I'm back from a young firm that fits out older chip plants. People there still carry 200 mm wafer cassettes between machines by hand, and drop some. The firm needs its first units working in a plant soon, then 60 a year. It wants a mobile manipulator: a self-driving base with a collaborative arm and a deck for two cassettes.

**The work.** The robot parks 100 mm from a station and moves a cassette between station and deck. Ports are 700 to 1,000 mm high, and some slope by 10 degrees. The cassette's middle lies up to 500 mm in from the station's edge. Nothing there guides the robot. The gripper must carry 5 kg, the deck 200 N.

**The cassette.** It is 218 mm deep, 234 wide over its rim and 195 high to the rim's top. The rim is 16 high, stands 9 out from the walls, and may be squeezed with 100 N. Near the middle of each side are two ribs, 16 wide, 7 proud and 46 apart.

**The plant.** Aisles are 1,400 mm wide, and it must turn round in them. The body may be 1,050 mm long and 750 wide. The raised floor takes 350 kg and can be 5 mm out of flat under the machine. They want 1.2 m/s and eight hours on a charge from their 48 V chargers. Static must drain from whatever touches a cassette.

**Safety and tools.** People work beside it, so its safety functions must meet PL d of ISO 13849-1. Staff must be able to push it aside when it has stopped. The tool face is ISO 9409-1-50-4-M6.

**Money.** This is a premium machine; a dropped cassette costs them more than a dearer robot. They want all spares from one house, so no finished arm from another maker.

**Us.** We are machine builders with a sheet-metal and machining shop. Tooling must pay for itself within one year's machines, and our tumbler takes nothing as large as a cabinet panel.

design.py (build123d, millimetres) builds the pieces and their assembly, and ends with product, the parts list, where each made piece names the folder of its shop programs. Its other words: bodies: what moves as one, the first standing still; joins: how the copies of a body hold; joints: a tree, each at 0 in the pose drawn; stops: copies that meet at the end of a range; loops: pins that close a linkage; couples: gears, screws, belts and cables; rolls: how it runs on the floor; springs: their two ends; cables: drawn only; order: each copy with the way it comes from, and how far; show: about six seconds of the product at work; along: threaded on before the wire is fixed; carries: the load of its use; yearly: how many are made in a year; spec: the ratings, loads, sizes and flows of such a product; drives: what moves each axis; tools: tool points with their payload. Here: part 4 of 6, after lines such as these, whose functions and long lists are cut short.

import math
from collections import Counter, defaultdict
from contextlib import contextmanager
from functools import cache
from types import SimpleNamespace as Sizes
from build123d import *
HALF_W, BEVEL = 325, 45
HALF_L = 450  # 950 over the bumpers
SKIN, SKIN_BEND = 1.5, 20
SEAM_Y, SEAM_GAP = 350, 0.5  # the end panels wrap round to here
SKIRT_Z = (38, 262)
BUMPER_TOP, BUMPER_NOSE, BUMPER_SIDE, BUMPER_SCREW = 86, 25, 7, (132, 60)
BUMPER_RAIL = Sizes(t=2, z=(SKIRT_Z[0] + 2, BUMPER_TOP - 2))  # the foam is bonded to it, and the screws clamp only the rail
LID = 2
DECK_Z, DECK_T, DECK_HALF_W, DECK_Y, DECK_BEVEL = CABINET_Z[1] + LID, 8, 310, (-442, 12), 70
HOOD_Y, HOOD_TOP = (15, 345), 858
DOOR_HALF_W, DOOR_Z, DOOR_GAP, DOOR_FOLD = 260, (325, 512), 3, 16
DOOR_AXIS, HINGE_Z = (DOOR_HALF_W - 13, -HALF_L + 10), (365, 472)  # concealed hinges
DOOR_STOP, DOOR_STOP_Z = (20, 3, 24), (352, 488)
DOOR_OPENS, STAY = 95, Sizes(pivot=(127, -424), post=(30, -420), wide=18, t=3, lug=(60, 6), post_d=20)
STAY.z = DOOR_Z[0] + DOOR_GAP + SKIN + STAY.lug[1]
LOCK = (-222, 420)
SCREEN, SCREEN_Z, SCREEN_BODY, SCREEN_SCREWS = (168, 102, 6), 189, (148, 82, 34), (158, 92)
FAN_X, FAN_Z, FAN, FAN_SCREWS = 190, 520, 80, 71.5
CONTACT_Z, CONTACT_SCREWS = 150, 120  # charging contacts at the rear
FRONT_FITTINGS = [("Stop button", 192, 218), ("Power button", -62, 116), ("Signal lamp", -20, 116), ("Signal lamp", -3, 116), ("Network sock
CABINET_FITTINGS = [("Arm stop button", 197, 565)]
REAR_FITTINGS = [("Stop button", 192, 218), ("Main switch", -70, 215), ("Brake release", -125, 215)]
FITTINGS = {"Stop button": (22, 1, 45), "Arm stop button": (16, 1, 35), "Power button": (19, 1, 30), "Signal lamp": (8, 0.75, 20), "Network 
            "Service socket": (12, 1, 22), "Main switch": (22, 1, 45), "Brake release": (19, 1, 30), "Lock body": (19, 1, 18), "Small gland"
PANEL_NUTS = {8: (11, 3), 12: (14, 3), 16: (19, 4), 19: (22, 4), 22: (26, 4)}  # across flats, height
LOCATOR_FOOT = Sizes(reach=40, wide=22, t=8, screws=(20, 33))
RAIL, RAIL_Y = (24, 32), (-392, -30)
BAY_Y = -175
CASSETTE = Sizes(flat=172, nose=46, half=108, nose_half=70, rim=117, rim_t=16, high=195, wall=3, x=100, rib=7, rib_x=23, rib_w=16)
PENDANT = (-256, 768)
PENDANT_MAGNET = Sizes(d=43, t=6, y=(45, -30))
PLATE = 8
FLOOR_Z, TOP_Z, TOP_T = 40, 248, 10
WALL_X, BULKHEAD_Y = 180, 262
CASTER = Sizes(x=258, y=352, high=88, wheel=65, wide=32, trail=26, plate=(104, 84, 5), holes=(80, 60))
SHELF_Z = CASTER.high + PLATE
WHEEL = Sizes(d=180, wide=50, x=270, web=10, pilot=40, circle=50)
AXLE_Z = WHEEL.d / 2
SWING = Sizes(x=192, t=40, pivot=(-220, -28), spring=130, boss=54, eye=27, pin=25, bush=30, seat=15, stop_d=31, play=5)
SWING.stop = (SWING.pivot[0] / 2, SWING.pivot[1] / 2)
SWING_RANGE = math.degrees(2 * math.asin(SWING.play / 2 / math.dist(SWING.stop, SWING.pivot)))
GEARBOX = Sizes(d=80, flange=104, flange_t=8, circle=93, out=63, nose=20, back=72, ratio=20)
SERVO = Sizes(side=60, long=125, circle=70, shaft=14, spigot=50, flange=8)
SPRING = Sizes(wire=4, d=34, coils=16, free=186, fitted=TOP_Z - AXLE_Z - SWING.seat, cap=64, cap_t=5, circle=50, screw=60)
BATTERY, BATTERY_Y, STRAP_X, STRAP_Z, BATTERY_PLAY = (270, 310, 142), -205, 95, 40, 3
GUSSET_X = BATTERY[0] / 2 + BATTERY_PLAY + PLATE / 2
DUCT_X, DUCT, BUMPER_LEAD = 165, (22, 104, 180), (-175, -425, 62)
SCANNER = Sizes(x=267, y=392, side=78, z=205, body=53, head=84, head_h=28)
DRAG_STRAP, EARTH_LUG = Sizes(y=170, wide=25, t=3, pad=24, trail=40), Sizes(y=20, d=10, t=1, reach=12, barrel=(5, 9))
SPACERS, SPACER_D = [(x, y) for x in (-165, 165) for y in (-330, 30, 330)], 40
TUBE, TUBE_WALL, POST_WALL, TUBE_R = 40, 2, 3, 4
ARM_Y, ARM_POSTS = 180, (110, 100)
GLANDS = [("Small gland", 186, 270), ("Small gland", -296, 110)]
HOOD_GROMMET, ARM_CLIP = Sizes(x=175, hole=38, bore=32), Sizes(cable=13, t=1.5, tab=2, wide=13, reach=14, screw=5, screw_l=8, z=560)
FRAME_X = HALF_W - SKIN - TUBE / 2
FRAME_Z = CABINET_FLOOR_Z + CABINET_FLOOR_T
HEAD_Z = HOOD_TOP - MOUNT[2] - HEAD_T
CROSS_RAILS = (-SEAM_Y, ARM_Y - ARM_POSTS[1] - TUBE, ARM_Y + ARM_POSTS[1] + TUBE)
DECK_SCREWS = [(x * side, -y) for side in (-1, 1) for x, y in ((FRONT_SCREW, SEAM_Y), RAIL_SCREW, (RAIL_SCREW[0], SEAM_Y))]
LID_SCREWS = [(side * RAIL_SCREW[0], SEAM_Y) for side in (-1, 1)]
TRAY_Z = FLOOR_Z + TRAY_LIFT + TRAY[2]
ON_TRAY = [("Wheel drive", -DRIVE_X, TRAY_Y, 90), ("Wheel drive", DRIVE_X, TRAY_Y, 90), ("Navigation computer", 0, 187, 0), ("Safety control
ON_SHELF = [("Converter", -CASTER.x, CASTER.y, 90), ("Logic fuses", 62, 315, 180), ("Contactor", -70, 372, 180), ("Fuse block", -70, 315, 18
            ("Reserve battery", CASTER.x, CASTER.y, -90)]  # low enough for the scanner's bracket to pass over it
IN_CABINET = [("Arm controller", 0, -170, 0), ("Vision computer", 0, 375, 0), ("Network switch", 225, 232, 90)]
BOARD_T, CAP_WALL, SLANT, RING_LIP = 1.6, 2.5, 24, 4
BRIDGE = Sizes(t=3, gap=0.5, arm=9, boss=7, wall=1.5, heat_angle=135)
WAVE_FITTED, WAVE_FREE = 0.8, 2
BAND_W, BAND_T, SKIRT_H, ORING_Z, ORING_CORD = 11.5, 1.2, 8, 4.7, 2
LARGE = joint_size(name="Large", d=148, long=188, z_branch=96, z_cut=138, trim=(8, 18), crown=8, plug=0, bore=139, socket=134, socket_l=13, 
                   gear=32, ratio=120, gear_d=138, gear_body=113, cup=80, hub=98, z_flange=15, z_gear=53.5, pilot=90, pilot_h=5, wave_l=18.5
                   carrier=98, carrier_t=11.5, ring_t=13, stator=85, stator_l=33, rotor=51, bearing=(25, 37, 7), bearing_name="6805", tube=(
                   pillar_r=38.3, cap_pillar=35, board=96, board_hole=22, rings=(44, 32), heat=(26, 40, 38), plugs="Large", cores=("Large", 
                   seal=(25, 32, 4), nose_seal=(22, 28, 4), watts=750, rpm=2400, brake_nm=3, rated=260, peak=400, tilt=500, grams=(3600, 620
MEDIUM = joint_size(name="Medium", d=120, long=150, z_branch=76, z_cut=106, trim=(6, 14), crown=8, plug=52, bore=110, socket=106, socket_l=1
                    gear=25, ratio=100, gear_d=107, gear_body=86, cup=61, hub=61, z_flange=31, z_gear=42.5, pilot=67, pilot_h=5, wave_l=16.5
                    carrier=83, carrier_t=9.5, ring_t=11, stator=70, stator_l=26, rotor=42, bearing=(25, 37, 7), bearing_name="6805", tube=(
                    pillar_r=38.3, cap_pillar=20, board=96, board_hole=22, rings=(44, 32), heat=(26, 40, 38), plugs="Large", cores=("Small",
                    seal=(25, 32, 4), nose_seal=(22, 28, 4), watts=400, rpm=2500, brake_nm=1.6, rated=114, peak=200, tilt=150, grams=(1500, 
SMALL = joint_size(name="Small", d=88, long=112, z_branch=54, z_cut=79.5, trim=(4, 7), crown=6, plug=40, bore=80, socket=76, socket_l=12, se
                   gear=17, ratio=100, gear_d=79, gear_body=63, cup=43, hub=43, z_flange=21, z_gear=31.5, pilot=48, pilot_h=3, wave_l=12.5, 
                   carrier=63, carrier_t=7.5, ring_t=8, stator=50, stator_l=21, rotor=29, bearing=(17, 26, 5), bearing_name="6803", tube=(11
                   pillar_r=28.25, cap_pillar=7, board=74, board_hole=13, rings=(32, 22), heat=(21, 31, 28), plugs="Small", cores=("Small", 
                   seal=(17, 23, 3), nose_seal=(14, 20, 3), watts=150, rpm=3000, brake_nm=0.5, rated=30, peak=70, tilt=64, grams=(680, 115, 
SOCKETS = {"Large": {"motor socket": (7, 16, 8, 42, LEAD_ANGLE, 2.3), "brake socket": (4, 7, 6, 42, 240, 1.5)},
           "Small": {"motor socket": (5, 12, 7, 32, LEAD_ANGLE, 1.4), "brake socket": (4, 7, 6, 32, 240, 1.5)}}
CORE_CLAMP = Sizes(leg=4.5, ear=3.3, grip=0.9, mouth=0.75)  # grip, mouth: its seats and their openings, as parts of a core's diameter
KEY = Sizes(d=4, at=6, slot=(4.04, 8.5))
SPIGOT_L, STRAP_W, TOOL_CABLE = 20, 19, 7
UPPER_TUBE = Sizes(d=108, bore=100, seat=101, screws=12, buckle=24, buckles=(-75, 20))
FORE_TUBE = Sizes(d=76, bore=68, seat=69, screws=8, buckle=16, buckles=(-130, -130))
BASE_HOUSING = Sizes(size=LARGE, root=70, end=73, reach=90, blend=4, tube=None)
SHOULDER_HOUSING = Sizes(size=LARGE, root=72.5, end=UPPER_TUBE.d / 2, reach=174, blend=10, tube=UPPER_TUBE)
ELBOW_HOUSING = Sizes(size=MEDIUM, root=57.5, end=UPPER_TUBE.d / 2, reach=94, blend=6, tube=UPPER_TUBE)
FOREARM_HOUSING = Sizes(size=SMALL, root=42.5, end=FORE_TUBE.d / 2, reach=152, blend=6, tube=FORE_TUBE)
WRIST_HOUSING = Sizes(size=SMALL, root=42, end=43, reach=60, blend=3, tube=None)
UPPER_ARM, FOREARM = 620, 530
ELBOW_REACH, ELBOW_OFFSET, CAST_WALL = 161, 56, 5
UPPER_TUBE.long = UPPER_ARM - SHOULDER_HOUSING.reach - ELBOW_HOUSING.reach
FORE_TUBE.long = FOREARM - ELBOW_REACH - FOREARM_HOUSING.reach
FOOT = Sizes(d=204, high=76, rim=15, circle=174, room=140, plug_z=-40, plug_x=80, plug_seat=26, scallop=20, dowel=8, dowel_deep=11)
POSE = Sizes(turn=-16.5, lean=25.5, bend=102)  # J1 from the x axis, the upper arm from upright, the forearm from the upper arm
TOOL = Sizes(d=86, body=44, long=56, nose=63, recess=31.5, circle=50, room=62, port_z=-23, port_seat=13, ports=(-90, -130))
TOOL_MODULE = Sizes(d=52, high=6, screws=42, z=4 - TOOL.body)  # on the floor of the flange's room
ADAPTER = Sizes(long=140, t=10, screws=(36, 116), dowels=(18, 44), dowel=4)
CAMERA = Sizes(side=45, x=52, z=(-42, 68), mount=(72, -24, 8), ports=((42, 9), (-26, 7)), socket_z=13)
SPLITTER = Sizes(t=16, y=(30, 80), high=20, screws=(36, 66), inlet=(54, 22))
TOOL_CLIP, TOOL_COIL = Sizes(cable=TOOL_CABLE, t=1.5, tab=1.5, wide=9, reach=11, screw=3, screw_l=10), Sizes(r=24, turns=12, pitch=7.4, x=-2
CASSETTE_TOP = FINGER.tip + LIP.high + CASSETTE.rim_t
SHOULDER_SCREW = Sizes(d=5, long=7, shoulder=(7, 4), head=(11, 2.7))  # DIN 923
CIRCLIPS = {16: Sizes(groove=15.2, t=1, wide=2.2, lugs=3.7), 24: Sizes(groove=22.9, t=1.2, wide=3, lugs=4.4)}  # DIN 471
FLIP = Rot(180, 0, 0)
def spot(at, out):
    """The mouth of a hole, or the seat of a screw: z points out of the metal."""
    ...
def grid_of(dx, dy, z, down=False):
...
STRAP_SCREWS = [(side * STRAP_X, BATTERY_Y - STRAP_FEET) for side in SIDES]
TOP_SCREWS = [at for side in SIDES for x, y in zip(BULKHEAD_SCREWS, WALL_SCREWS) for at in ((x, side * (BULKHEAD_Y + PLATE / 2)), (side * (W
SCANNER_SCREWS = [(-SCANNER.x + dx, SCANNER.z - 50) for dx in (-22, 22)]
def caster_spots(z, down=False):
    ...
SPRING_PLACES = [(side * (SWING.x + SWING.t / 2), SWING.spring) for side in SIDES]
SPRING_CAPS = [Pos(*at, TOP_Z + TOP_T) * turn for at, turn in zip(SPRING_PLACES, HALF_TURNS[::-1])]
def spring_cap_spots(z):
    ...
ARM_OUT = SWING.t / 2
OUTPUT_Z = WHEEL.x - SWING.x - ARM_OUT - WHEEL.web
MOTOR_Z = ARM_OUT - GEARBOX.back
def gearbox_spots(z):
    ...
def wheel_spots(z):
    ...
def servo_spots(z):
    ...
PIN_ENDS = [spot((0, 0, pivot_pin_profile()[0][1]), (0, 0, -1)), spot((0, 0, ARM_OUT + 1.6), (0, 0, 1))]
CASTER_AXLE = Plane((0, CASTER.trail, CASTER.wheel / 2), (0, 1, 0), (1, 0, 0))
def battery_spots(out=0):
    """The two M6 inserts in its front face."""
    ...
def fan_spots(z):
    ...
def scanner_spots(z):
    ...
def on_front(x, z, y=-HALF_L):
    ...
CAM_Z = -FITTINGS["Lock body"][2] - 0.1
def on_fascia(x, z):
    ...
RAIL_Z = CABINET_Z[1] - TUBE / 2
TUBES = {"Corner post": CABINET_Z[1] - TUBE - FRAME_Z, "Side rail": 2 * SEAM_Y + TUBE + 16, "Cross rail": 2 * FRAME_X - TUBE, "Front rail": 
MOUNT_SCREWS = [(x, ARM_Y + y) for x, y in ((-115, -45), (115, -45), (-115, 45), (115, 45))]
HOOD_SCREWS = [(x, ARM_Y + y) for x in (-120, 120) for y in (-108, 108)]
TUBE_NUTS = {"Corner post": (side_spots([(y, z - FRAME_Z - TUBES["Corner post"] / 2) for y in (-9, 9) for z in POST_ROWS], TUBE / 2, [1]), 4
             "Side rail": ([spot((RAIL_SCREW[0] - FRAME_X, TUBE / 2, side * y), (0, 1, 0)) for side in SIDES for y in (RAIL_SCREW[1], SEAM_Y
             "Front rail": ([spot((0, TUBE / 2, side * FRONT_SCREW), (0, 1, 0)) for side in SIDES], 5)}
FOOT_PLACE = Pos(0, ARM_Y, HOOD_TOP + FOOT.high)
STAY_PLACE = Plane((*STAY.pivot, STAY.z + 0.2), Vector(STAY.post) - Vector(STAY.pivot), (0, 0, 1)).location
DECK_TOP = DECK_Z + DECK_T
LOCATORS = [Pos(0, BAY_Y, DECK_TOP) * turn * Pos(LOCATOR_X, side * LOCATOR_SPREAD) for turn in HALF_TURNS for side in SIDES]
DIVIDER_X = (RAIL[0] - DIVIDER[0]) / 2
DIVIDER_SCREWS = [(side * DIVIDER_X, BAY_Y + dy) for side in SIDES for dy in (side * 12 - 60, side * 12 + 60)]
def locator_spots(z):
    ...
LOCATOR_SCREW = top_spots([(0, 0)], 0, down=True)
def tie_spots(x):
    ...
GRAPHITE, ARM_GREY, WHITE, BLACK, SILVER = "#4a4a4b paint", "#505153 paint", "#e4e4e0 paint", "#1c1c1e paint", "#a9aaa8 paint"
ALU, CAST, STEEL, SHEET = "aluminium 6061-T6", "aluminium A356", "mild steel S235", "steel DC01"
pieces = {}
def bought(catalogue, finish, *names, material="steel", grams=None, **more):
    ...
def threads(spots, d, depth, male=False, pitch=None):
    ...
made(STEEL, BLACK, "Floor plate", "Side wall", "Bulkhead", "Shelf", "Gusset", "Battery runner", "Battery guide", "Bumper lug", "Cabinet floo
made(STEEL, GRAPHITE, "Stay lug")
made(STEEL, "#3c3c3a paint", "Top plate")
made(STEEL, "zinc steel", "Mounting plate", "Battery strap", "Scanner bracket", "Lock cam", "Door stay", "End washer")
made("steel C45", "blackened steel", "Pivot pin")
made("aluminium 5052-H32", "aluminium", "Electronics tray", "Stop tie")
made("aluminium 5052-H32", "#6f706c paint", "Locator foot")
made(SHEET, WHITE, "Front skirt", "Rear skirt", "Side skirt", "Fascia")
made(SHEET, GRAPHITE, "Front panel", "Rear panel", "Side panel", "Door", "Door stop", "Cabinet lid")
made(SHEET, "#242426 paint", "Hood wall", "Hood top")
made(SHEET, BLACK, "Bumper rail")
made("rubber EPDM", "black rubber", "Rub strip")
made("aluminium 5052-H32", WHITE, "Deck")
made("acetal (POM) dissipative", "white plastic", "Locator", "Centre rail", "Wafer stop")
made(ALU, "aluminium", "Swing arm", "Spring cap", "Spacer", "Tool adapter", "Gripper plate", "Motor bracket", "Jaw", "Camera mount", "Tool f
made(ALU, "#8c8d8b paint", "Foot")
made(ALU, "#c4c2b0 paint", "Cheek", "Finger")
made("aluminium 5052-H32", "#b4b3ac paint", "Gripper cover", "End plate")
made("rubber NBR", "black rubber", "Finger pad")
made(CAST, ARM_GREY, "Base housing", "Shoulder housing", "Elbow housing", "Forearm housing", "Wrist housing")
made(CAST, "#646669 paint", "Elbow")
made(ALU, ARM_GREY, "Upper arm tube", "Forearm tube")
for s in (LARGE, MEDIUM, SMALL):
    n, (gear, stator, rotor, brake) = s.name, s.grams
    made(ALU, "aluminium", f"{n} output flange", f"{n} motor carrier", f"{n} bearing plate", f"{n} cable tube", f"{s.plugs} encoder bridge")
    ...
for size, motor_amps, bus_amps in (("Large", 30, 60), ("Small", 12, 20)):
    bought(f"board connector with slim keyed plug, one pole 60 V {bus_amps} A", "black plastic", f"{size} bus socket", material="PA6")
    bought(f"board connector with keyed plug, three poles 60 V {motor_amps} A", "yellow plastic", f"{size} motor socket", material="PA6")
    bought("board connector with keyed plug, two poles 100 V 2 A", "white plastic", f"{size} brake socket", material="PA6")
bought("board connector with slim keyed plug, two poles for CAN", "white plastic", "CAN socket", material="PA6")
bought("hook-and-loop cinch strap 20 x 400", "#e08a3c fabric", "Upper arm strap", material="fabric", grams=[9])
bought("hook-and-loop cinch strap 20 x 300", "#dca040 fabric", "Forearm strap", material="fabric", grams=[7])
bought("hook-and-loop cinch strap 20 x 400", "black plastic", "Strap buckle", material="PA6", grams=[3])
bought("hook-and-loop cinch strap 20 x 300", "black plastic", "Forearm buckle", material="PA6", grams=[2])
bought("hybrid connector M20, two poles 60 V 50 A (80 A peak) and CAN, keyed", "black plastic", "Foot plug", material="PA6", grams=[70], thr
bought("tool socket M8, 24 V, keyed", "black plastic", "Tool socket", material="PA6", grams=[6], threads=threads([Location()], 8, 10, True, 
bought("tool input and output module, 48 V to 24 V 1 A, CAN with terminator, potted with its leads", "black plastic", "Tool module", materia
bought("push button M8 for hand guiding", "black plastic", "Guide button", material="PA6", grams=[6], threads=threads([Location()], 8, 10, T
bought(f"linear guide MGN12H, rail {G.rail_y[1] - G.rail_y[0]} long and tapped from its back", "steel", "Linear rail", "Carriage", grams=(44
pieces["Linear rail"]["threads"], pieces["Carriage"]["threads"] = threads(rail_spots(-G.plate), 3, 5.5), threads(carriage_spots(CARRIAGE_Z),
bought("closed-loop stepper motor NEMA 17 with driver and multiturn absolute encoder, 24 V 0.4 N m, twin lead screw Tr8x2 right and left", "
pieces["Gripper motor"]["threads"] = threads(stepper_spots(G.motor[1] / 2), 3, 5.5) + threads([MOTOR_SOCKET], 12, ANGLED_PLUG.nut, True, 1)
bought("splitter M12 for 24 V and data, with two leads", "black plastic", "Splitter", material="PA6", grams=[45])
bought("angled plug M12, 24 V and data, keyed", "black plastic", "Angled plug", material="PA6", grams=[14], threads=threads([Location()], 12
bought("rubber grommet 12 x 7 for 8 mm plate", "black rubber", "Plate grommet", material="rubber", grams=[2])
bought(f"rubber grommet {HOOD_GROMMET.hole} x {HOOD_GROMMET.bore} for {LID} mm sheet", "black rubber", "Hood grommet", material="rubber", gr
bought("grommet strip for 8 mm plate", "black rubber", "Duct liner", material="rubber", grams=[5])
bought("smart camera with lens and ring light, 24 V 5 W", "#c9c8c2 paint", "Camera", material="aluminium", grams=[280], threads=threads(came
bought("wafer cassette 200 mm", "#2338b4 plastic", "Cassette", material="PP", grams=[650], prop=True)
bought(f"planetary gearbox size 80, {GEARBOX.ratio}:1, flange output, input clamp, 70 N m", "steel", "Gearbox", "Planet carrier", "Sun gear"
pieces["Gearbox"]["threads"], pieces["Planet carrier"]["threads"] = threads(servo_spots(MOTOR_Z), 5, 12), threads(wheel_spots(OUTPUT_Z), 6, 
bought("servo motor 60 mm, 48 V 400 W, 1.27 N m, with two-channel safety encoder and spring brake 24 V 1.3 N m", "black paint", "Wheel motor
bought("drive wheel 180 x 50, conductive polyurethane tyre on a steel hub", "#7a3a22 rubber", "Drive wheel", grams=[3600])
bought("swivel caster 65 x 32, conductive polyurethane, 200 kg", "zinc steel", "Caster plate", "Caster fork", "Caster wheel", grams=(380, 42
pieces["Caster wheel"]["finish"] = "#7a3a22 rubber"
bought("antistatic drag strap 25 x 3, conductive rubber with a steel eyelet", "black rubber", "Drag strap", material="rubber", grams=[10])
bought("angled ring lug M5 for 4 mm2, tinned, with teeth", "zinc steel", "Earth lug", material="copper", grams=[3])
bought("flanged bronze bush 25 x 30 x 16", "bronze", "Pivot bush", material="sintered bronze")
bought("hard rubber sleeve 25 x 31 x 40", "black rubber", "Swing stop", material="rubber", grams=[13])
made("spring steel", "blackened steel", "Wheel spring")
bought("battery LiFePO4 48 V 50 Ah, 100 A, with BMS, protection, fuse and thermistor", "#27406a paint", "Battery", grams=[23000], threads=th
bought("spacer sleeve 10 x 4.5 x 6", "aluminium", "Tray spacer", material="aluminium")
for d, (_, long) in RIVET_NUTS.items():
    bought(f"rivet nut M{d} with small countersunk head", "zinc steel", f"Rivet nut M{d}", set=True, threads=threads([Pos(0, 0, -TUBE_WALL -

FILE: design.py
for name, catalogue, finish, grams in (("Wheel drive", "servo drive 48 V, 15 A rated, 45 A peak, 24 V logic, with brake output, a release input that feeds the brake straight, braking resistor, and two-channel STO, SS1, SLS and SOS to PL d", "black paint", 650),
                                       ("Navigation computer", "fanless computer 24 V 45 W with inertial unit and radio", "aluminium", 1400), ("Safety controller", "two-channel safety controller 24 V 8 W, with speed monitor for two encoders and Ethernet", "yellow plastic", 550),
                                       ("Converter", "DC converter 48 V to 24 V 15 A", "aluminium", 480), ("Contactor", "DC contactor, two poles, 48 V 150 A, coil 24 V, with precharge and mirror contact", "grey plastic", 400),
                                       ("Fuse block", "fuse block 80 V: 100 A main, 50 A, 25 A, 10 A and 2 A branches", "black plastic", 180), ("Drive fuses", "fuse block 80 V: one 50 A and two 30 A branches, with return bar", "black plastic", 160),
                                       ("Logic fuses", "electronic fuse block 24 V, ten branches set from 1 to 6 A, with return bar", "black plastic", 200),
                                       ("Arm controller", "robot controller 48 V 50 A, 80 A peak, 24 V logic, with braking resistor, electronic breaker, safety processor to PL d, rescue input and switched tool supply", "light grey paint", 11000),
                                       ("Vision computer", "fanless computer 24 V 60 W", "aluminium", 1900), ("Network switch", "Ethernet switch 24 V 5 W, eight ports", "#27406a paint", 300),
                                       ("Reserve battery", "reserve battery 24 V 10 Wh, 2 A, charged from its 24 V input, and feeding its output when that fails", "grey plastic", 300)):
    bought(catalogue, finish, name, material="PA6" if "plastic" in finish else "aluminium", grams=[grams])
bought("fan 80 x 25, 24 V 2 W", "black plastic", "Fan", material="PBT-GF30", grams=[85], threads=threads(fan_spots(0), 4, 10))
bought("safety laser scanner 24 V 4 W, 275 degrees, 30 m, with Ethernet for its scans", "black plastic", "Scanner", material="PC", grams=[670], threads=threads(scanner_spots(SCANNER.z), 5, 9))
bought("LED status strip 24 V 5 W, self-adhesive", "#5aa6d0 plastic", "Light strip", material="PC", grams=[20])
bought("charging contact block, two poles, 60 V 40 A, with blocking diode", "dark grey plastic", "Charging contacts", material="PA6-GF30 V0", grams=[220], threads=threads(grid_of(CONTACT_SCREWS, 0, 0, down=True), 4, 6))
bought("safety contact edge, foam rubber, made to length", "black rubber", "Bumper", material="rubber", grams=[750])
bought("touch screen 7 inch, 24 V 6 W", "black plastic", "Screen", "Screen glass", material="ABS", grams=(480, 40))
pieces["Screen"]["threads"], pieces["Screen glass"]["finish"] = threads(grid_of(*SCREEN_SCREWS, 0, down=True), 3, 4.5), "#8088b4 plastic"
bought("hand pendant with stop button and enabling key, 24 V", "#18181a plastic", "Pendant", "Pendant stop", material="ABS", grams=(300, 20))
bought("rubber-faced neodymium pot magnet 43 x 6, 85 N pull, 35 N in shear", "black rubber", "Pendant magnet", material="magnet", grams=[30])
pieces["Pendant stop"]["finish"] = "#c8561e plastic"
bought("concealed weld-on hinge, leaves 5 x 16, pin 6", GRAPHITE, "Hinge frame leaf", "Hinge door leaf", material=STEEL)
bought("shoulder screw DIN 923 M5 x 4", "zinc steel", "Shoulder screw M5", threads=threads([Location()], SHOULDER_SCREW.d, SHOULDER_SCREW.long, True))
for name, clip in (("Arm cable clip", ARM_CLIP), ("Tool cable clip", TOOL_CLIP)):
    bought(f"rubber-lined P-clip for a cable of {clip.cable}, M{clip.screw}", "blackened steel", name)
for name, catalogue, finish, grams in (("Stop button", "emergency stop switch 22 mm, two NC contacts", "#8e1f28 plastic", 50), ("Arm stop button", "emergency stop switch 16 mm, two NC contacts", "#d0323e plastic", 25),
                                       ("Power button", "push button 19 mm", "stainless steel", 25), ("Signal lamp", "signal lamp 8 mm, 24 V", "grey plastic", 5), ("Network socket", "panel socket RJ45", "black plastic", 15),
                                       ("Charging socket", "charging socket 60 V 20 A with flap", "grey plastic", 45), ("Main switch", "battery isolator switch 60 V 150 A", "red plastic", 110),
                                       ("Service socket", "panel socket USB-C", "grey plastic", 8), ("Brake release", "key switch 19 mm, maintained, three NO contacts, 24 V 5 A", "yellow plastic", 25),
                                       ("Lock body", "cam lock 19 mm, quarter turn with stops and detent", "chrome", 35), ("Small gland", "cable gland M16", "black plastic", 8)):
    d, pitch, long = FITTINGS[name]
    bought(catalogue, finish, name, material="PA6", grams=[grams], threads=threads([Location()], d, min(long, 12), True, pitch))
    bought(f"panel nut M{d}x{pitch}", "zinc steel", f"Panel nut M{d}", threads=threads([Pos(0, 0, PANEL_NUTS[d][1])], d, PANEL_NUTS[d][1], False, pitch))
bought(pieces["Lock body"]["bought"], "chrome", "Lock barrel", material="zinc", grams=[15], threads=threads([spot((0, 0, CAM_Z - 1.8), (0, 0, -1))], 4, 9))
pieces["Lock body"]["material"] = "zinc"
pieces["Lock washer"] = {"bought": "ISO7089 M4"}

# ---------------------------------------------------------------- Where each copy stands, what it moves with, and when it goes in
placed, bodies, joins, order = defaultdict(list), defaultdict(list, base=[]), [], []
joints, couples, drives, stops, springs = [], [], [], [], []
benches = [order]
HERE = Location()
UP, DOWN, FRONT, BACK = (0, 0, 1), (0, 0, -1), (0, -1, 0), (0, 1, 0)


def point(frame, *local):
    return [round(v, 4) for v in (frame * Pos(*local)).position]


def way(frame, *local):
    return [round(v, 6) for v in (frame * Pos(*local)).position - frame.position]


def place(name, at=HERE, body="base"):
    placed[name].append(at)
    bodies[body].append(f"{name}-{len(placed[name])}")
    return bodies[body][-1]


def step(copies, source=None, travel=300, **how):
    benches[-1].append({"put": list(copies), **({"from": list(source), "travel": travel} if source else {}), **how})


def fit(name, at=HERE, body="base", source=UP, travel=300, join=None):
    """Places a copy, and puts it in from the side given in its own frame. join: (kind, the copies that it is joined to)."""
    copy = place(name, at, body)
    step([copy], source and way(at, *source), travel)
    if join:
        joins.extend([copy, other, join[0]] for other in join[1:])
    return copy


@contextmanager
def bench(name, source, travel=400):
    """What is put inside is built aside, and then goes in as one."""
    benches.append([])
    yield
    steps = benches.pop()
    benches[-1].append({"group": name, "steps": steps})
    step([f"@{name}"], source, travel)


def fasten(name, spots, frame, body, travel):
    by_way = defaultdict(list)
    for at in spots:
        by_way[tuple(round(v, 5) + 0.0 for v in way(frame * at, *UP))].append(place(name, frame * at, body))
    for source, copies in by_way.items():
        step(copies, source, travel)
    return [copy for copies in by_way.values() for copy in copies]


def screws(standard, d, length, spots, frame=HERE, body="base"):
    """Those in running gear, chassis, arm and gripper are class 10.9, and go in with medium thread locker."""
    name = {"ISO4762": "Cap screw", "ISO7380": "Button screw", "ISO10642": "Sunk screw", "ISO4017": "Hex screw"}[standard] + f" M{d}x{length}"
    pieces[name] = {"bought": f"{standard} M{d}x{length}", **({"finish": "blackened steel"} if standard == "ISO7380" else {})}
    return fasten(name, spots, frame, body, length + 5)


def dowels(d, length, spots, frame, body, tight_in):
    name = f"Dowel {d}x{length}"
    pieces[name] = {"bought": f"ISO2338 {d}x{length}"}
    joins.extend([copy, tight_in, "press"] for copy in fasten(name, spots, frame, body, length + 5))


def pillars(kind, length, stud, spots, frame, body):
    name = f"{kind} pillar M3x{length:g}"
    bought(f"hexagon spacer M3 x {length:g}, male and female, stud {stud}", "brass", name, material="brass",
           threads=threads([HERE], 3, stud, True) + threads([Pos(0, 0, length)], 3, min(length - 1, 8)))
    fasten(name, spots, frame, body, stud + 5)


def hinge(name, on, moves, frame, axis=UP, at=(0, 0, 0), **more):
    joints.append({"name": name, "type": "hinge", "on": on, "moves": moves, "at": point(frame, *at), "axis": way(frame, *axis), **more})


def fitting(name, at, wall, body="base"):
    copy, d = fit(name, at, body, travel=60), FITTINGS[name][0]
    fit(f"Panel nut M{d}", at * Pos(0, 0, -wall - PANEL_NUTS[d][1]), body, DOWN, 50)
    return copy


def cable_clip(name, c, at, body="base"):
    fit(name, at, body, travel=30)
    screws("ISO4762", c.screw, c.screw_l, [Pos(0, 0, c.tab)], at, body)


def units(table, z, from_behind=None):
    for name, *where in table:
        step([place(name, unit_place(*where, z))], BACK if name == from_behind else UP, 600)
        screws("ISO4762", 4, 8, unit_spots(name), unit_place(*where, z))


# Chassis
floor = fit("Floor plate", source=None)
walls = [fit("Side wall", Pos(x, 0, 0), join=("weld", floor)) for x in (-WALL_X - PLATE, WALL_X)]
ends = []
for turn in HALF_TURNS:
    bulkhead = fit("Bulkhead", turn, source=FRONT, join=("weld", floor, *walls))
    shelf = fit("Shelf", turn, source=FRONT, join=("weld", bulkhead))
    ends.append((bulkhead, shelf))
    for side in SIDES:
        fit("Gusset", turn * Pos(side * GUSSET_X, 0, 0), join=("weld", bulkhead, shelf))
        fit("Bumper lug", turn * Pos(side * BUMPER_SCREW[0], 0, 0), source=FRONT, join=("weld", shelf))

for side in SIDES:
    fit("Battery runner", Pos(side * STRAP_X, 0, 0), join=("weld", floor))
    fit("Battery guide", Pos(0, 0, SHELF_Z + PLATE / 2) * Rot(0, 90 - 90 * side, 0), source=(0, 0, side), travel=50, join=("weld", ends[0][1]))
for turn, (bulkhead, shelf) in zip(HALF_TURNS, ends):
    fit("Plate grommet", turn * Pos(*BUMPER_LEAD[:2], SHELF_Z), travel=30, join=("snap", shelf))
    for side in SIDES:
        liner = place("Duct liner", turn * Pos(side * DUCT_X, 0, 0))
        step([liner], in_place="opened")
        joins.append([liner, bulkhead, "snap"])

# Casters and drives
wheels = []
for name, x, y in (("front left", -1, -1), ("front right", 1, -1), ("rear left", -1, 1), ("rear right", 1, 1)):
    at = Pos(x * CASTER.x, y * CASTER.y, 0)
    caster = [place("Caster plate", at), place("Caster fork", at, f"{name} fork"), place("Caster wheel", at, f"{name} caster")]
    step(caster, DOWN, 120)
    screws("ISO4762", 8, 14, caster_spots(CASTER.high - CASTER.plate[2], down=True), at)
    hinge(f"{name} swivel", "base", f"{name} fork", at)
    hinge(f"{name} caster", f"{name} fork", f"{name} caster", at * CASTER_AXLE.location)
    wheels.append([f"{name} caster", caster[2]])
AXLES = {name: Plane((side * (SWING.x + ARM_OUT), 0, AXLE_Z), BACK, (side, 0, 0)).location for name, side in (("left", -1), ("right", 1))}

for name, at in AXLES.items():
    arm, wheel, rotor, sign = f"{name} swing arm", f"{name} wheel", f"{name} wheel rotor", way(at, *UP)[0]
    pivot, buffer = (at * Pos(x, sign * z) for x, z in (SWING.pivot, SWING.stop))
    for here in (pivot, buffer):
        pin = fit("Pivot pin", here, travel=200)
        fit("End washer", here * PIN_ENDS[0] * Pos(0, 0, 0.5), travel=40)
        screws("ISO4762", 8, 18, sunk(PIN_ENDS[:1], -4.5), here)
    stop = fit("Swing stop", buffer * Pos(0, 0, -ARM_OUT), travel=200, join=("glue", pin))
    with bench(f"{name} drive", way(at, *UP)):
        swing = fit("Swing arm", at if sign > 0 else at * FLIP, arm, None)
        for face in (HERE, FLIP):
            fit("Pivot bush", pivot * face * Pos(0, 0, ARM_OUT), arm, travel=40, join=("press", swing))
        gear = [place("Gearbox", at, arm), place("Planet carrier", at, wheel), place("Sun gear", at, rotor)]
        step(gear, way(at, *UP), 120)
        screws("ISO4762", 5, 20, gearbox_spots(ARM_OUT + GEARBOX.flange_t), at, arm)
        motor = [place("Wheel motor", at, arm), place("Wheel rotor", at, rotor)]
        step(motor, way(at, *DOWN), 60)
        joins.append([motor[1], gear[2], "press"])  # the gearbox's own clamp squeezes the shaft
        screws("ISO4762", 5, 18, servo_spots(MOTOR_Z - SERVO.flange), at, arm)
        tyre = fit("Drive wheel", at, wheel, travel=80)
        screws("ISO4762", 6, 20, wheel_spots(OUTPUT_Z + WHEEL.web), at, wheel)
    fit("End washer", pivot * PIN_ENDS[1], travel=150)
    screws("ISO4762", 8, 18, sunk(PIN_ENDS[1:], -4), pivot)
    hinge(f"{name} swing", "base", arm, pivot, (0, 0, sign), range=[-SWING_RANGE, SWING_RANGE])
    hinge(wheel, arm, wheel, at, (0, 0, sign))
    hinge(rotor, arm, rotor, at, (0, 0, sign))
    stops += [{"joint": f"{name} swing", "at": end, "between": [swing, stop]} for end in (-SWING_RANGE, SWING_RANGE)]
    couples.append({"follows": rotor, "drive": wheel, "ratio": GEARBOX.ratio, "between": [gear[2], gear[1]], "unit": True})
    drives.append({"joint": wheel, "by": motor, "rated": 23, "peak": 68, "speed": 960, "brake": True})  # the brake gives 26 N m here, and the servo drive is set to brake with 30 at most
    wheels.append([wheel, tyre])

# Controls and scanners
fit("Drag strap", Pos(0, DRAG_STRAP.y, FLOOR_Z - PLATE), source=DOWN, travel=40)
screws("ISO7380", 5, 10, top_spots([(0, DRAG_STRAP.y)], FLOOR_Z - PLATE - DRAG_STRAP.t, down=True))
fit("Earth lug", Pos(0, EARTH_LUG.y, FLOOR_Z))
screws("ISO4762", 5, 8, top_spots([(0, EARTH_LUG.y)], FLOOR_Z + EARTH_LUG.t))
step([place("Tray spacer", Pos(x, y, FLOOR_Z)) for x, y in TRAY_FEET], UP)
fit("Electronics tray")
screws("ISO4762", 4, 20, top_spots(TRAY_FEET, TRAY_Z))
units(ON_TRAY, TRAY_Z)
units(ON_SHELF, SHELF_Z)
for k, turn in enumerate(HALF_TURNS):
    with bench(f"scanner {k + 1}", way(turn, *FRONT)):
        fit("Scanner bracket", turn, source=None)
        fit("Scanner", turn, travel=30)
        screws("ISO4762", 5, 10, scanner_spots(SCANNER.z - 3), turn)
    screws("ISO4762", 6, 10, front_spots(SCANNER_SCREWS, -BULKHEAD_Y - PLATE - 3), turn)
top = fit("Top plate", travel=100)
screws("ISO10642", 5, 16, top_spots(TOP_SCREWS, TOP_Z + TOP_T))
for (x, y), at, name in zip(SPRING_PLACES, SPRING_CAPS, AXLES):
    spring = fit("Wheel spring", Pos(x, y, TOP_Z - SPRING.fitted), travel=200)
    springs.append({"copy": spring, "from": ["base", [x, y, TOP_Z]], "to": [f"{name} swing arm", [x, y, TOP_Z - SPRING.fitted]]})
    fit("Spring cap", at, travel=100)
    screws("ISO4017", 6, SPRING.screw, spring_cap_spots(SPRING.cap_t), at)
    fit("Light strip", Pos(math.copysign(HALF_W - 20, x), 0, TOP_Z + TOP_T), travel=30, join=("glue", top))

# The battery slides in from the front, under the top plate: to change it, only bumper, front skirt and straps come off
fit("Battery", Pos(0, BATTERY_Y, SHELF_Z), source=FRONT, travel=450)
step([place("Battery strap", Pos(side * STRAP_X, BATTERY_Y, SHELF_Z)) for side in SIDES], FRONT, 150)
screws("ISO4762", 6, 10, top_spots(STRAP_SCREWS, SHELF_Z + 2) + [Pos(0, BATTERY_Y, SHELF_Z) * at for at in battery_spots(2)])

# Skirt
with bench("front skirt", FRONT):
    fit("Front skirt", source=None)
    fit("Fascia", source=FRONT, travel=30)
    at = on_front(0, SCREEN_Z, -HALF_L - SKIN)
    step([place("Screen", at), place("Screen glass", at)], FRONT, 60)
    screws("ISO7380", 3, 6, grid_of(*SCREEN_SCREWS, -2 * SKIN, down=True), at)
    for name, x, z in FRONT_FITTINGS:
        fitting(name, on_front(x, z, -HALF_L - SKIN * on_fascia(x, z)), SKIN * (1 + on_fascia(x, z)))
REAR = HALF_TURNS[1]
with bench("rear skirt", BACK):
    fit("Rear skirt", REAR, source=None)
    fit("Charging contacts", REAR * on_front(0, CONTACT_Z), travel=40)
    screws("ISO7380", 4, 6, grid_of(CONTACT_SCREWS, 0, -SKIN, down=True), REAR * on_front(0, CONTACT_Z))
    for name, x, z in REAR_FITTINGS:
        fitting(name, REAR * on_front(x, z), SKIN)
for turn in HALF_TURNS:
    screws("ISO7380", 4, 8, side_spots(END_SKIRT_SCREWS[:1]) + side_spots(END_SKIRT_SCREWS[1:], sides=[1]), turn)
    with bench(f"bumper {len(placed['Bumper']) + 1}", way(turn, *FRONT), 150):
        rail = fit("Bumper rail", turn, source=None)
        fit("Bumper", turn, source=FRONT, travel=150, join=("glue", rail))
    screws("ISO7380", 6, 12, front_spots(BUMPER_SCREWS, -HALF_L - BUMPER_RAIL.t), turn)
    screws("ISO7380", 4, 10, front_spots(NOSE_SCREWS, -HALF_L - BUMPER_RAIL.t), turn)
    pieces["Button screw M6x12"]["finish"] = "zinc steel"
    skirt = fit("Side skirt", turn, source=(1, 0, 0), travel=50)
    screws("ISO7380", 4, 8, side_spots(SIDE_SKIRT_SCREWS, sides=[1]), turn)
    fit("Rub strip", turn * Pos(HALF_W, 0, SKIRT_Z[0]) * Rot(90, 0, 0), source=(1, 0, 0), travel=50, join=("glue", skirt))

# Cabinet
step([place("Spacer", Pos(x, y, TOP_Z + TOP_T)) for x, y in SPACERS], UP, 50)
with bench("frame", UP):
    sole = fit("Cabinet floor", source=None)
    rails = []
    for turn in HALF_TURNS:
        posts = [fit("Corner post", turn * Pos(FRAME_X, y, FRAME_Z + TUBES["Corner post"] / 2), join=("weld", sole)) for y in (-SEAM_Y, SEAM_Y)]
        rails.append(fit("Side rail", turn * Pos(FRAME_X, 0, RAIL_Z) * Rot(90, 0, 0), source=BACK, join=("weld", *posts)))
    cross = [fit("Cross rail" if y > 0 else "Front rail", Pos(0, y, RAIL_Z) * Plane.YZ.location, source=BACK, join=("weld", *rails)) for y in CROSS_RAILS]
    posts = [fit("Arm post", Pos(x * ARM_POSTS[0], ARM_Y + y * ARM_POSTS[1], (FRAME_Z + HEAD_Z) / 2), join=("weld", sole, cross[1 + (y > 0)]), travel=600) for x in SIDES for y in SIDES]
    fit("Head plate", join=("weld", *posts))
    fit("Stay post", Pos(*STAY.post, STAY.z), travel=60, join=("weld", sole))
    for name, (spots, d) in TUBE_NUTS.items():
        for k, at in enumerate(placed[name], 1):
            joins += [[nut, f"{name}-{k}", "stake"] for nut in fasten(f"Rivet nut M{d}", spots, at, "base", 15)]
screws("ISO4762", 10, 50, top_spots(SPACERS, FRAME_Z))
units(IN_CABINET, FRAME_Z, from_behind="Vision computer")
ARM_CLIP_PLACE = Plane((ARM_POSTS[0] + TUBE / 2, ARM_Y - ARM_POSTS[1], ARM_CLIP.z - ARM_CLIP.reach), UP, (1, 0, 0)).location
cable_clip("Arm cable clip", ARM_CLIP, ARM_CLIP_PLACE)
mount = fit("Mounting plate", travel=50)
screws("ISO4762", 10, 20, top_spots(MOUNT_SCREWS, HOOD_TOP - 10.5))
dowels(FOOT.dowel, 20, foot_dowels(-FOOT.high - 10), FOOT_PLACE, "base", mount)
with bench("front panel", FRONT):
    panel = fit("Front panel", source=None)
    tabs = [fit("Door stop", on_front(-DOOR_HALF_W, z, SKIN - HALF_L), source=DOWN, travel=30, join=("weld", panel)) for z in DOOR_STOP_Z]
    leaves = [(place("Hinge frame leaf", Pos(*DOOR_AXIS, z)), place("Hinge door leaf", Pos(*DOOR_AXIS, z), "door")) for z in HINGE_Z]
    for pair in leaves:
        step(pair, BACK, 50)
    door = fit("Door", HERE, "door", FRONT, 50, ("weld", *(leaf for _, leaf in leaves)))
    joins += [[leaf, panel, "weld"] for leaf, _ in leaves]
    fit("Stay lug", Pos(*STAY.pivot, STAY.z), "door", BACK, 50, ("weld", door))
    at = on_front(*LOCK)
    lock = [place("Lock body", at, "door"), place("Lock barrel", at, "lock")]
    step(lock, FRONT, 50)
    fit("Panel nut M19", at * Pos(0, 0, -SKIN - PANEL_NUTS[19][1]), "door", DOWN, 40)
    fit("Lock cam", at, "lock", DOWN, 40)
    fit("Lock washer", at * Pos(0, 0, CAM_Z - 2.8), "lock", DOWN, 20)
    screws("ISO7380", 4, 8, [spot((0, 0, CAM_Z - 2.8), DOWN)], at, "lock")
    for name, x, z in CABINET_FITTINGS:
        fitting(name, on_front(x, z), SKIN)
stay = fit("Door stay", STAY_PLACE, "stay", travel=600)
stay_screws = [fit("Shoulder screw M5", Pos(*at, STAY.z), body, travel=20) for at, body in ((STAY.pivot, "door"), (STAY.post, "base"))]
hinge("door", "base", "door", Pos(*DOOR_AXIS, HINGE_Z[0]), range=[0, DOOR_OPENS], after={"lock": 90})
hinge("lock", "door", "lock", on_front(*LOCK), range=[0, 90], holds_by=lock)
hinge("stay", "door", "stay", STAY_PLACE)
loops = [{"between": ["stay", "base"], "type": "slot", "at": [*STAY.post, STAY.z + STAY.t / 2], "axis": list(UP), "along": way(STAY_PLACE, 1, 0, 0)}]
stops += [{"joint": "door", "at": 0, "between": [door, tabs[0]]}, {"joint": "door", "at": DOOR_OPENS, "between": [stay, stay_screws[1]]}]
with bench("rear panel", BACK):
    fit("Rear panel", REAR, source=None)
    for side in SIDES:
        at = REAR * on_front(side * FAN_X, FAN_Z)
        fit("Fan", at * Pos(0, 0, -SKIN), source=DOWN, travel=40)
        screws("ISO7380", 4, 8, fan_spots(0), at)
for turn in HALF_TURNS:
    screws("ISO7380", 4, 10, side_spots(END_PANEL_SCREWS), turn)
    fit("Side panel", turn, source=(1, 0, 0), travel=50)
    screws("ISO7380", 4, 10, side_spots(SIDE_PANEL_SCREWS, sides=[1]), turn)
fit("Cabinet lid")
screws("ISO7380", 5, 12, top_spots(LID_SCREWS, DECK_Z))
with bench("deck", UP):
    deck = fit("Deck", source=None)
    fit("Centre rail", Pos(0, 0, DECK_TOP), travel=50)
    step([place("Wafer stop", Pos(0, BAY_Y, DECK_TOP + RAIL[1]) * turn * Pos(DIVIDER_X, 0, 0)) for turn in HALF_TURNS], UP, 50)
    screws("ISO10642", 4, 50, top_spots(DIVIDER_SCREWS, DECK_Z, down=True))
    at = Pos(0, BAY_Y, DECK_TOP + RAIL[1])
    fit("Stop tie", at, travel=60)
    screws("ISO10642", 4, 14, [turn * hole for turn in HALF_TURNS for hole in tie_spots(RAIL[0] / 2)], at)
screws("ISO10642", 5, 20, top_spots(DECK_SCREWS, DECK_TOP))
for k, at in enumerate(LOCATORS, 1):
    with bench(f"locator {k}", UP, 100):
        fit("Locator foot", at, source=None)
        fit("Locator", at * Pos(0, 0, LOCATOR_FOOT.t), travel=30)
        screws("ISO10642", 6, 20, LOCATOR_SCREW, at)
    screws("ISO7380", 4, 14, locator_spots(LOCATOR_FOOT.t), at)
with bench("hood", UP):
    hood_top = fit("Hood top", source=None)
    hood = fit("Hood wall", Pos(0, ARM_Y, 0), source=FRONT, join=("weld", hood_top))
    fit("Hood wall", Pos(0, ARM_Y, 0) * REAR, source=FRONT, join=("weld", hood_top, hood))
    fit("Hood grommet", Pos(HOOD_GROMMET.x, ARM_Y, HOOD_TOP + LID), travel=30, join=("snap", hood_top))
    for name, x, y in GLANDS:
        fitting(name, Pos(x, y, HOOD_TOP + LID), LID)
screws("ISO7380", 5, 10, top_spots(HOOD_SCREWS, HOOD_TOP + LID))
PENDANT_PLACE = on_front(*PENDANT, HOOD_Y[0] - 0.5)
with bench("pendant", UP):
    pendant = [place("Pendant", PENDANT_PLACE), place("Pendant stop", PENDANT_PLACE * Pos(-4, 60, 0))]
    step(pendant)
    for y in PENDANT_MAGNET.y:
        joins.append([fit("Pendant magnet", PENDANT_PLACE * Pos(0, y, -0.5), source=DOWN, travel=20, join=("glue", pendant[0])), hood, "magnet"])


# The arm's frames. Each stands in a joint's output seam, with z toward the cap and x along the branch
def beyond(frame, housing, turn):
    """The frame of the joint whose output flange sits in this housing's branch."""
    return frame * branch(housing, housing.reach).location * Rot(0, 0, turn)


def across(frame, first, second, apart):
    """The frame of the joint at the other end of a tube: parallel, and facing back."""
    return frame * Pos(apart, 0, first - second.z_branch) * Rot(0, 0, 180)


MOUTH = branch(WRIST_HOUSING, WRIST_HOUSING.reach).location
J1 = FOOT_PLACE * Rot(0, 0, 90 + POSE.turn)
J2 = beyond(J1, BASE_HOUSING, POSE.lean)
J3 = across(J2, LARGE.z_branch, MEDIUM, UPPER_ARM)
ELBOW = J3 * Rot(0, 0, 180 + POSE.bend) * FLIP
J4 = across(ELBOW, ELBOW_OFFSET, SMALL, FOREARM)
J5 = J4 * Rot(0, 0, POSE.lean + POSE.bend - 90) * MOUTH.inverse()
J6 = J5 * Rot(0, 0, 90) * MOUTH.inverse()
WRIST_END = Pos(J6.position)
HAND = WRIST_END * Pos(0, 0, -TOOL.long - ADAPTER.t)


def spigot_key(tube, seam, body, host):
    dowels(KEY.d, 10, sunk(key_spot(tube.d / 2 - 0.5, KEY.at), 10), seam, body, host)

def joint(name, h, housing, at, link, out, limits, speed, foot=False):
    """Builds a joint in its housing. link: the body of the housing; out: the body of the output. Only stator, magnets, lead bush and heat pad are bonded: all that wears comes apart."""
    s = h.size
    n, rotor = s.name, f"{name} rotor"
    flange_at, ARM_JOINTS[name] = OUTPUTS[name], (s, at, link)

    def bearing(number, z, source, body, seat):
        rings = [place(f"Bearing {number} inner", at * Pos(0, 0, z), body), place(f"Bearing {number} outer", at * Pos(0, 0, z), link)]
        step(rings, way(at, *source), 50)
        joins.append([rings[0], seat, "press"])

    def circlip(z):
        clip = place(f"Circlip {s.shaft_end}", at * Pos(0, 0, z), rotor)
        step([clip], in_place="opened")
        joins.append([clip, shaft, "snap"])

    shell = fit(housing, at, link, None)
    if h.tube:
        spigot_key(h.tube, at * branch(h, h.reach).location, link, shell)
    with bench(f"{name} motor", way(at, *DOWN), 200):
        carrier = fit(f"{n} motor carrier", at, link, None)
        stator = fit(f"{n} stator", at, link, travel=60, join=("glue", carrier))
        fit(f"{s.plugs} lead bush", at * lead_spot(s), link, travel=15, join=("glue", carrier))
        fit(f"{s.plugs} shaft seal", at * Pos(0, 0, s.z_pilot + 0.2 + s.seal[2]) * FLIP, link, travel=20, join=("press", carrier))
        fit(f"Wave washer {s.bearing_name}", at * Pos(0, 0, s.z_front - WAVE_FITTED), link, travel=60)
        with bench(f"{name} shaft", way(at, *UP), 120):
            shaft = fit(f"{n} motor shaft", at, rotor, None)
            magnets = fit(f"{n} rotor", at, rotor, travel=90, join=("glue", shaft))
            bearing(s.bearing_name, s.z_front, DOWN, rotor, shaft)
        fit(f"{n} bearing plate", at, link, travel=50)
        screws("ISO4762", 3, int(s.z_brake - s.z_rear + 5), plate_spots(s, s.z_brake), at, link)
        bearing(s.bearing_name, s.z_fixed, UP, rotor, shaft)
        # The three hubs go on warm, with the shaft standing on its other end, so that no force passes its bearings
        brake = [place(f"{n} brake", at, link), place(f"{n} brake disc", at, rotor)]
        step(brake, way(at, *UP), 40)
        joins.append([brake[1], shaft, "press"])
        screws("ISO4762", 3, {13: 18, 15: 20, 18: 25}[s.brake_l], brake_spots(s, s.z_brake + s.brake_l), at, link)
        fit(f"{s.plugs} hub shim", at * Pos(0, 0, s.z_hub_shim), rotor, travel=20)
        fit(f"{n} motor encoder ring", at, rotor, travel=20, join=("press", shaft))
        circlip(s.z_clip)
        pillars("Board", s.z_bridge - s.z_brake, 5, pillar_spots(s, s.z_brake), at, link)
        wave = fit(f"{n} wave generator", at, rotor, DOWN, 40, ("press", shaft))
        circlip(s.z_wave - CIRCLIPS[s.shaft_end].t)
    with bench(f"{name} reducer", way(at, *DOWN), 100):
        gear = [place(f"{n} circular spline", at, link), place(f"{n} flexspline", flange_at, out)]
        step(gear)
        dowels(s.dowel, 12, sunk(dowel_spots(s, 0), 6), flange_at, out, gear[1])
        fit(f"{s.plugs} nose seal", at * Pos(0, 0, s.z_nose), out, travel=40, join=("press", gear[1]))
    screws("ISO4762", *s.gear_screws[1:3], gear_spots(s, s.z_flange), at, link)
    with bench(f"{name} output", way(at, *DOWN), 200):
        flange = fit("Foot" if foot else f"{n} output flange", flange_at, out, None)
        tube = fit(f"{n} cable tube", at, out, travel=30, join=("press", flange))
        step([place(f"{n} dust seal", at * Pos(0, 0, ORING_Z), out)], way(at, *UP), 200)
        if foot:
            fit("Foot plug", flange_at * FOOT_PLUG, out, travel=40)
        else:
            dowels(KEY.d, 12, sunk(key_spot(s.socket / 2 - 0.03, -KEY.at), 12 - key_height(s)), flange_at, out, flange)
    screws("ISO4762", *s.out_screws[1:3], out_spots(s, s.out_screws[1] + 0.2 - s.socket_l), flange_at, out)
    fit(f"{s.plugs} encoder shim", at * Pos(0, 0, s.z_gap_shim), out, travel=90)
    fit(f"{n} output encoder ring", at * Pos(0, 0, s.z_head), out, travel=90, join=("press", tube))
    bearing(s.tube_bearing_name, s.z_head, UP, out, tube)
    fit(f"{n} tube liner", at, out, travel=220, join=("press", tube))
    if out != "hand":
        fit(f"{n} core bush", at * Pos(0, 0, -s.socket_l), out, DOWN, 90, ("press", tube))
    with bench(f"{name} bridge", way(at, *UP), 90):
        bridge = fit(f"{s.plugs} encoder bridge", at * Pos(0, 0, s.z_bridge), link, None)
        fit(f"{n} encoder head", at * Pos(0, 0, s.z_head), link, DOWN, 20)
        screws("ISO10642", 3, 8, head_spots(s, s.z_bridge + BRIDGE.t), at, link)
        fit(f"{s.plugs} heat pad", at * Pos(0, 0, s.z_bridge + BRIDGE.t) * Rot(0, 0, BRIDGE.heat_angle), link, travel=10, join=("glue", bridge))
    with bench(f"{name} board", way(at, *UP), 90):
        on_board = at * Pos(0, 0, s.z_board)
        board = fit(f"{n} driver board", on_board, link, None)
        for kind in SOCKETS[s.plugs]:
            fit(f"{s.plugs} {kind}", on_board, link, DOWN, 15, ("solder", board))
        for kind, here in tube_sockets(s) + branch_sockets(s):
            fit(kind, on_board * here, link, UP, 15, ("solder", board))
    pillars("Cap", s.cap_pillar, 10, pillar_spots(s, s.z_board + BOARD_T), at, link)
    fit(f"{n} core clamp", on_board * Pos(0, 0, BOARD_T), link, travel=60)
    screws("ISO4762", 2, 8, clamp_spots(s, BOARD_T + CORE_CLAMP.ear), on_board, link)
    parent, child = (out, link) if name in ("J1", "J2") else (link, out)
    hinge(name, parent, child, at, range=limits)
    hinge(rotor, link, rotor, at)
    couples.append({"follows": rotor, "drive": name, "ratio": s.ratio if child == link else -s.ratio, "between": [wave, gear[1]], "unit": True})
    drives.append({"joint": name, "by": [stator, magnets], "rated": s.rated, "peak": s.peak, "speed": speed, "brake": True})
    return shell


def seam(s, mouth, body, host):
    """Screws an output flange into its socket, and stretches the band over the screws, into the groove between the two housings."""
    screws("ISO10642", *s.seam_screws[1:], seam_spots(s, band_seat(s) / 2), mouth, body)
    band = place(f"{s.name} seam band", mouth * Pos(0, 0, 0.25 - BAND_W), body)
    step([band], in_place="opened")
    joins.append([band, host, "press"])


def tube_screws(tube, at, end, body):
    screws("ISO10642", 4, 10, spigot_spots(tube, tube.d / 2, tube_ends(tube)[end]), at, body)


ARM_JOINTS = {}
OUTPUTS = {"J1": FOOT_PLACE, "J2": J1 * branch(BASE_HOUSING, BASE_HOUSING.reach).location, "J3": ELBOW * ELBOW_MOUTH.location, "J4": J5 * MOUTH, "J5": J6 * MOUTH, "J6": WRIST_END}
UPPER_PLACE, FORE_PLACE = J2 * branch(SHOULDER_HOUSING, SHOULDER_HOUSING.reach).location, ELBOW * ELBOW_SEAM.location
with bench("J1", UP):
    base_housing = joint("J1", BASE_HOUSING, "Base housing", J1, "shoulder", "base", [-180 - POSE.turn, 180 - POSE.turn], 120, foot=True)
for at in foot_spots(FOOT.rim - FOOT.high):
    screws("ISO4762", 10, 30, [at], FOOT_PLACE)
    order[-1] = {"put": order[-1]["put"], "path": [[0, 0, 35], way(FOOT_PLACE, at.position.X * 3, at.position.Y * 3, 0)]}
with bench("J2", way(J2, *UP)):
    joint("J2", SHOULDER_HOUSING, "Shoulder housing", J2, "upper arm", "shoulder", [-135 - POSE.lean, 135 - POSE.lean], 120)
seam(LARGE, OUTPUTS["J2"], "shoulder", base_housing)
upper_tube = fit("Upper arm tube", UPPER_PLACE, "upper arm", travel=60)
tube_screws(UPPER_TUBE, UPPER_PLACE, 0, "upper arm")
with bench("J3", way(UPPER_PLACE, *UP)):
    joint("J3", ELBOW_HOUSING, "Elbow housing", J3, "upper arm", "forearm", [-160 - POSE.bend, 160 - POSE.bend], 150)
tube_screws(UPPER_TUBE, UPPER_PLACE, 1, "upper arm")
elbow = fit("Elbow", ELBOW, "forearm", travel=100)
seam(MEDIUM, OUTPUTS["J3"], "forearm", elbow)
spigot_key(FORE_TUBE, FORE_PLACE, "forearm", elbow)
fore_tube = fit("Forearm tube", FORE_PLACE, "forearm", travel=60)
tube_screws(FORE_TUBE, FORE_PLACE, 0, "forearm")
with bench("J4", way(FORE_PLACE, *UP)):
    joint("J4", FOREARM_HOUSING, "Forearm housing", J4, "forearm", "wrist 1", [-180, 180], 180)
tube_screws(FORE_TUBE, FORE_PLACE, 1, "forearm")
with bench("J5", way(J4, *DOWN)):
    wrist = joint("J5", WRIST_HOUSING, "Wrist housing", J5, "wrist 1", "wrist 2", [-135, 135], 180)
seam(SMALL, OUTPUTS["J4"], "wrist 1", wrist)
with bench("J6", way(J5, *DOWN)):
    wrist = joint("J6", WRIST_HOUSING, "Wrist housing", J6, "wrist 2", "hand", [-360, 360], 180)
seam(SMALL, OUTPUTS["J5"], "wrist 2", wrist)
with bench("tool flange", DOWN, 60):
    tool = fit("Tool flange", WRIST_END, "hand", None)
    fit("Tool module", WRIST_END, "hand", travel=50)
    screws("ISO4762", 3, 10, module_spots(TOOL_MODULE.z + TOOL_MODULE.high), WRIST_END, "hand")
seam(SMALL, WRIST_END, "hand", tool)
for name, at in zip(("Guide button", "Tool socket"), port_spots(TOOL.d / 2 - 2)):
    fit(name, WRIST_END * at, "hand", travel=30)
# The bus's leads are threaded link by link, and plugged on top of the boards. Then the caps go on
for s, at, link in ARM_JOINTS.values():
    fit(f"{s.name} cap ring", at, link, travel=100)
    cap = fit(f"{s.name} cap", at, link, travel=100)
    screws("ISO7380", 3, 6, pillar_spots(s, s.z_boss + 2.2), at, link)
    if s.plug:
        fit(f"{s.name} cap plug", at * Pos(0, 0, s.long), link, travel=20, join=("snap", cap))
STRAPS = {}
for name, tube, at, host, body in (("Upper arm", UPPER_TUBE, UPPER_PLACE * Rot(0, 0, -90), upper_tube, "upper arm"), ("Forearm", FORE_TUBE, FORE_PLACE * Rot(0, 0, 90), fore_tube, "forearm")):
    STRAPS[name] = [at * Pos(0, 0, z) for z in (STRAP_W / 2 - 0.5, tube.long - STRAP_W / 2 + 0.5)]
    for here, turn in zip(STRAPS[name], tube.buckles):
        strap = place(f"{name} strap", here, body)
        step([strap], in_place="wound")
        joins.append([strap, host, "tie"])
        fit("Strap buckle" if tube is UPPER_TUBE else "Forearm buckle", here * Rot(0, 0, turn), body, (1, 0, 0), 20, ("sew", strap))

# The gripper is built and tried on the bench, and goes under its adapter as one
dowels(6, 16, sunk(tool_dowel(ADAPTER.t, True), 7), HAND, "hand", tool)
fit("Tool adapter", HAND, "hand", DOWN, 100)
screws("ISO4762", 6, 12, tool_spots(6.2), HAND, "hand")
FINGERS = dict(zip(("rear finger", "front finger"), (HAND * turn for turn in HALF_TURNS)))
nuts, carriages = {}, {}
with bench("gripper", DOWN, 100):
    plate = fit("Gripper plate", HAND, "hand", None)
    dowels(ADAPTER.dowel, 12, sunk(adapter_dowels(0), 6), HAND, "hand", plate)
    fit("Motor bracket", HAND, "hand", DOWN, 30)
    screws("ISO10642", 4, 16, bracket_spots(0), HAND, "hand")
    stepper = [place("Gripper motor", HAND, "hand"), place("Lead screw", HAND, "lead screw")]
    step(stepper, FRONT, 220)
    screws("ISO10642", 3, 12, stepper_spots(G.motor[1] / 2 + G.bracket), HAND, "hand")
    for finger, at in FINGERS.items():
        guide = [place("Linear rail", at, "hand"), place("Carriage", at, finger)]
        step(guide, DOWN, 8)
        screws("ISO10642", 3, 14, rail_spots(0), at, "hand")
        with bench(f"{finger} jaw", way(at, *BACK), 100):
            fit("Jaw", at, finger, None)
            nuts[finger], carriages[finger] = fit("Lead nut", at, finger, FRONT, 30), guide[1]
            screws("ISO4762", 3, 10, nut_spots(G.jaw_y - 3.5), at, finger)
        screws("ISO4762", 3, 30, carriage_spots(CARRIAGE_Z - G.jaw[1] + 3), at, finger)
    fit("Gripper cover", HAND, "hand", DOWN, 100)
    screws("ISO7380", 3, 8, cover_spots(G.wide / 2), HAND, "hand")
    with bench("camera", (1, 0, 0), 100):
        fit("Camera mount", HAND, "hand", None)
        fit("Camera", HAND, "hand", (1, 0, 0), 30)
        screws("ISO4762", 4, 16, camera_spots(G.wide / 2 + 11), HAND, "hand")
    screws("ISO4762", 4, 20, mount_spots(CAMERA.x - 11), HAND, "hand")
    fit("Splitter", HAND, "hand", (-1, 0, 0), 30)
    screws("ISO7380", 3, 25, splitter_spots(G.wide / 2 + SPLITTER.t), HAND, "hand")
    for at in (MOTOR_SOCKET, CAMERA_SOCKET):
        fit("Angled plug", HAND * at, "hand", travel=30)
    for finger, at in FINGERS.items():
        stops.append({"joint": finger, "at": G.stroke, "between": [carriages[finger], fit("End plate", at, "hand", BACK, 50)]})
        screws("ISO10642", 3, 10, end_spots(G.half + G.end), at, "hand")
        with bench(finger, way(at, *BACK), 60):
            fit("Cheek", at, finger, None)
            tip = fit("Finger", at, finger, FRONT, 30)
            screws("ISO4762", 4, 16, finger_spots(G.face + 4.2), at, finger)
            fit("Finger pad", at * on_front(0, CASSETTE_TOP - CASSETTE.rim_t / 2, G.face), finger, travel=20, join=("glue", tip))
        screws("ISO10642", 6, 25, cheek_spot(G.cheek_y + G.cheek_t), at, finger)
screws("ISO4762", 5, 14, adapter_spots(ADAPTER.t - 5.2), HAND, "hand")
cable_clip("Tool cable clip", TOOL_CLIP, HAND * clip_spot(G.wide / 2)[0], "hand")
hinge("lead screw", "hand", "lead screw", HAND * SCREW_AXIS.location)
for finger, at in FINGERS.items():
    # At 0 the pads press on the rim; the travel goes on, for a cassette that is under size
    joints.append({"name": finger, "type": "slide", "on": "hand", "moves": finger, "at": point(at, 0, G.carriage_y, CARRIAGE_Z), "axis": way(at, *BACK), "range": [-G.overrun, G.stroke]})
couples += [{"follows": "lead screw", "drive": "front finger", "ratio": 180, "between": [stepper[1], nuts["front finger"]], "unit": True},
            {"follows": "rear finger", "drive": "lead screw", "ratio": 1 / 180, "between": [nuts["rear finger"], stepper[1]], "unit": True}]
# It has no brake of its own: the screw, at 5 degrees of lead, locks itself
drives.append({"joint": "front finger", "by": stepper, "rated": 150, "peak": 200, "speed": 25, "brake": True})  # the driver is set to grip with 60 N, which a screw of little friction makes 100 at most, and tells a grip by the encoder
fit("Cassette", Pos(CASSETTE.x, BAY_Y, DECK_TOP), join=("rests", deck))
step([place("Cassette", HAND * Pos(0, 0, CASSETTE_TOP - CASSETTE.high) * REAR, "hand")], DOWN, 150, aside={copy: way(at, 0, G.stroke, 0) for finger, at in FINGERS.items() for copy in bodies[finger]})
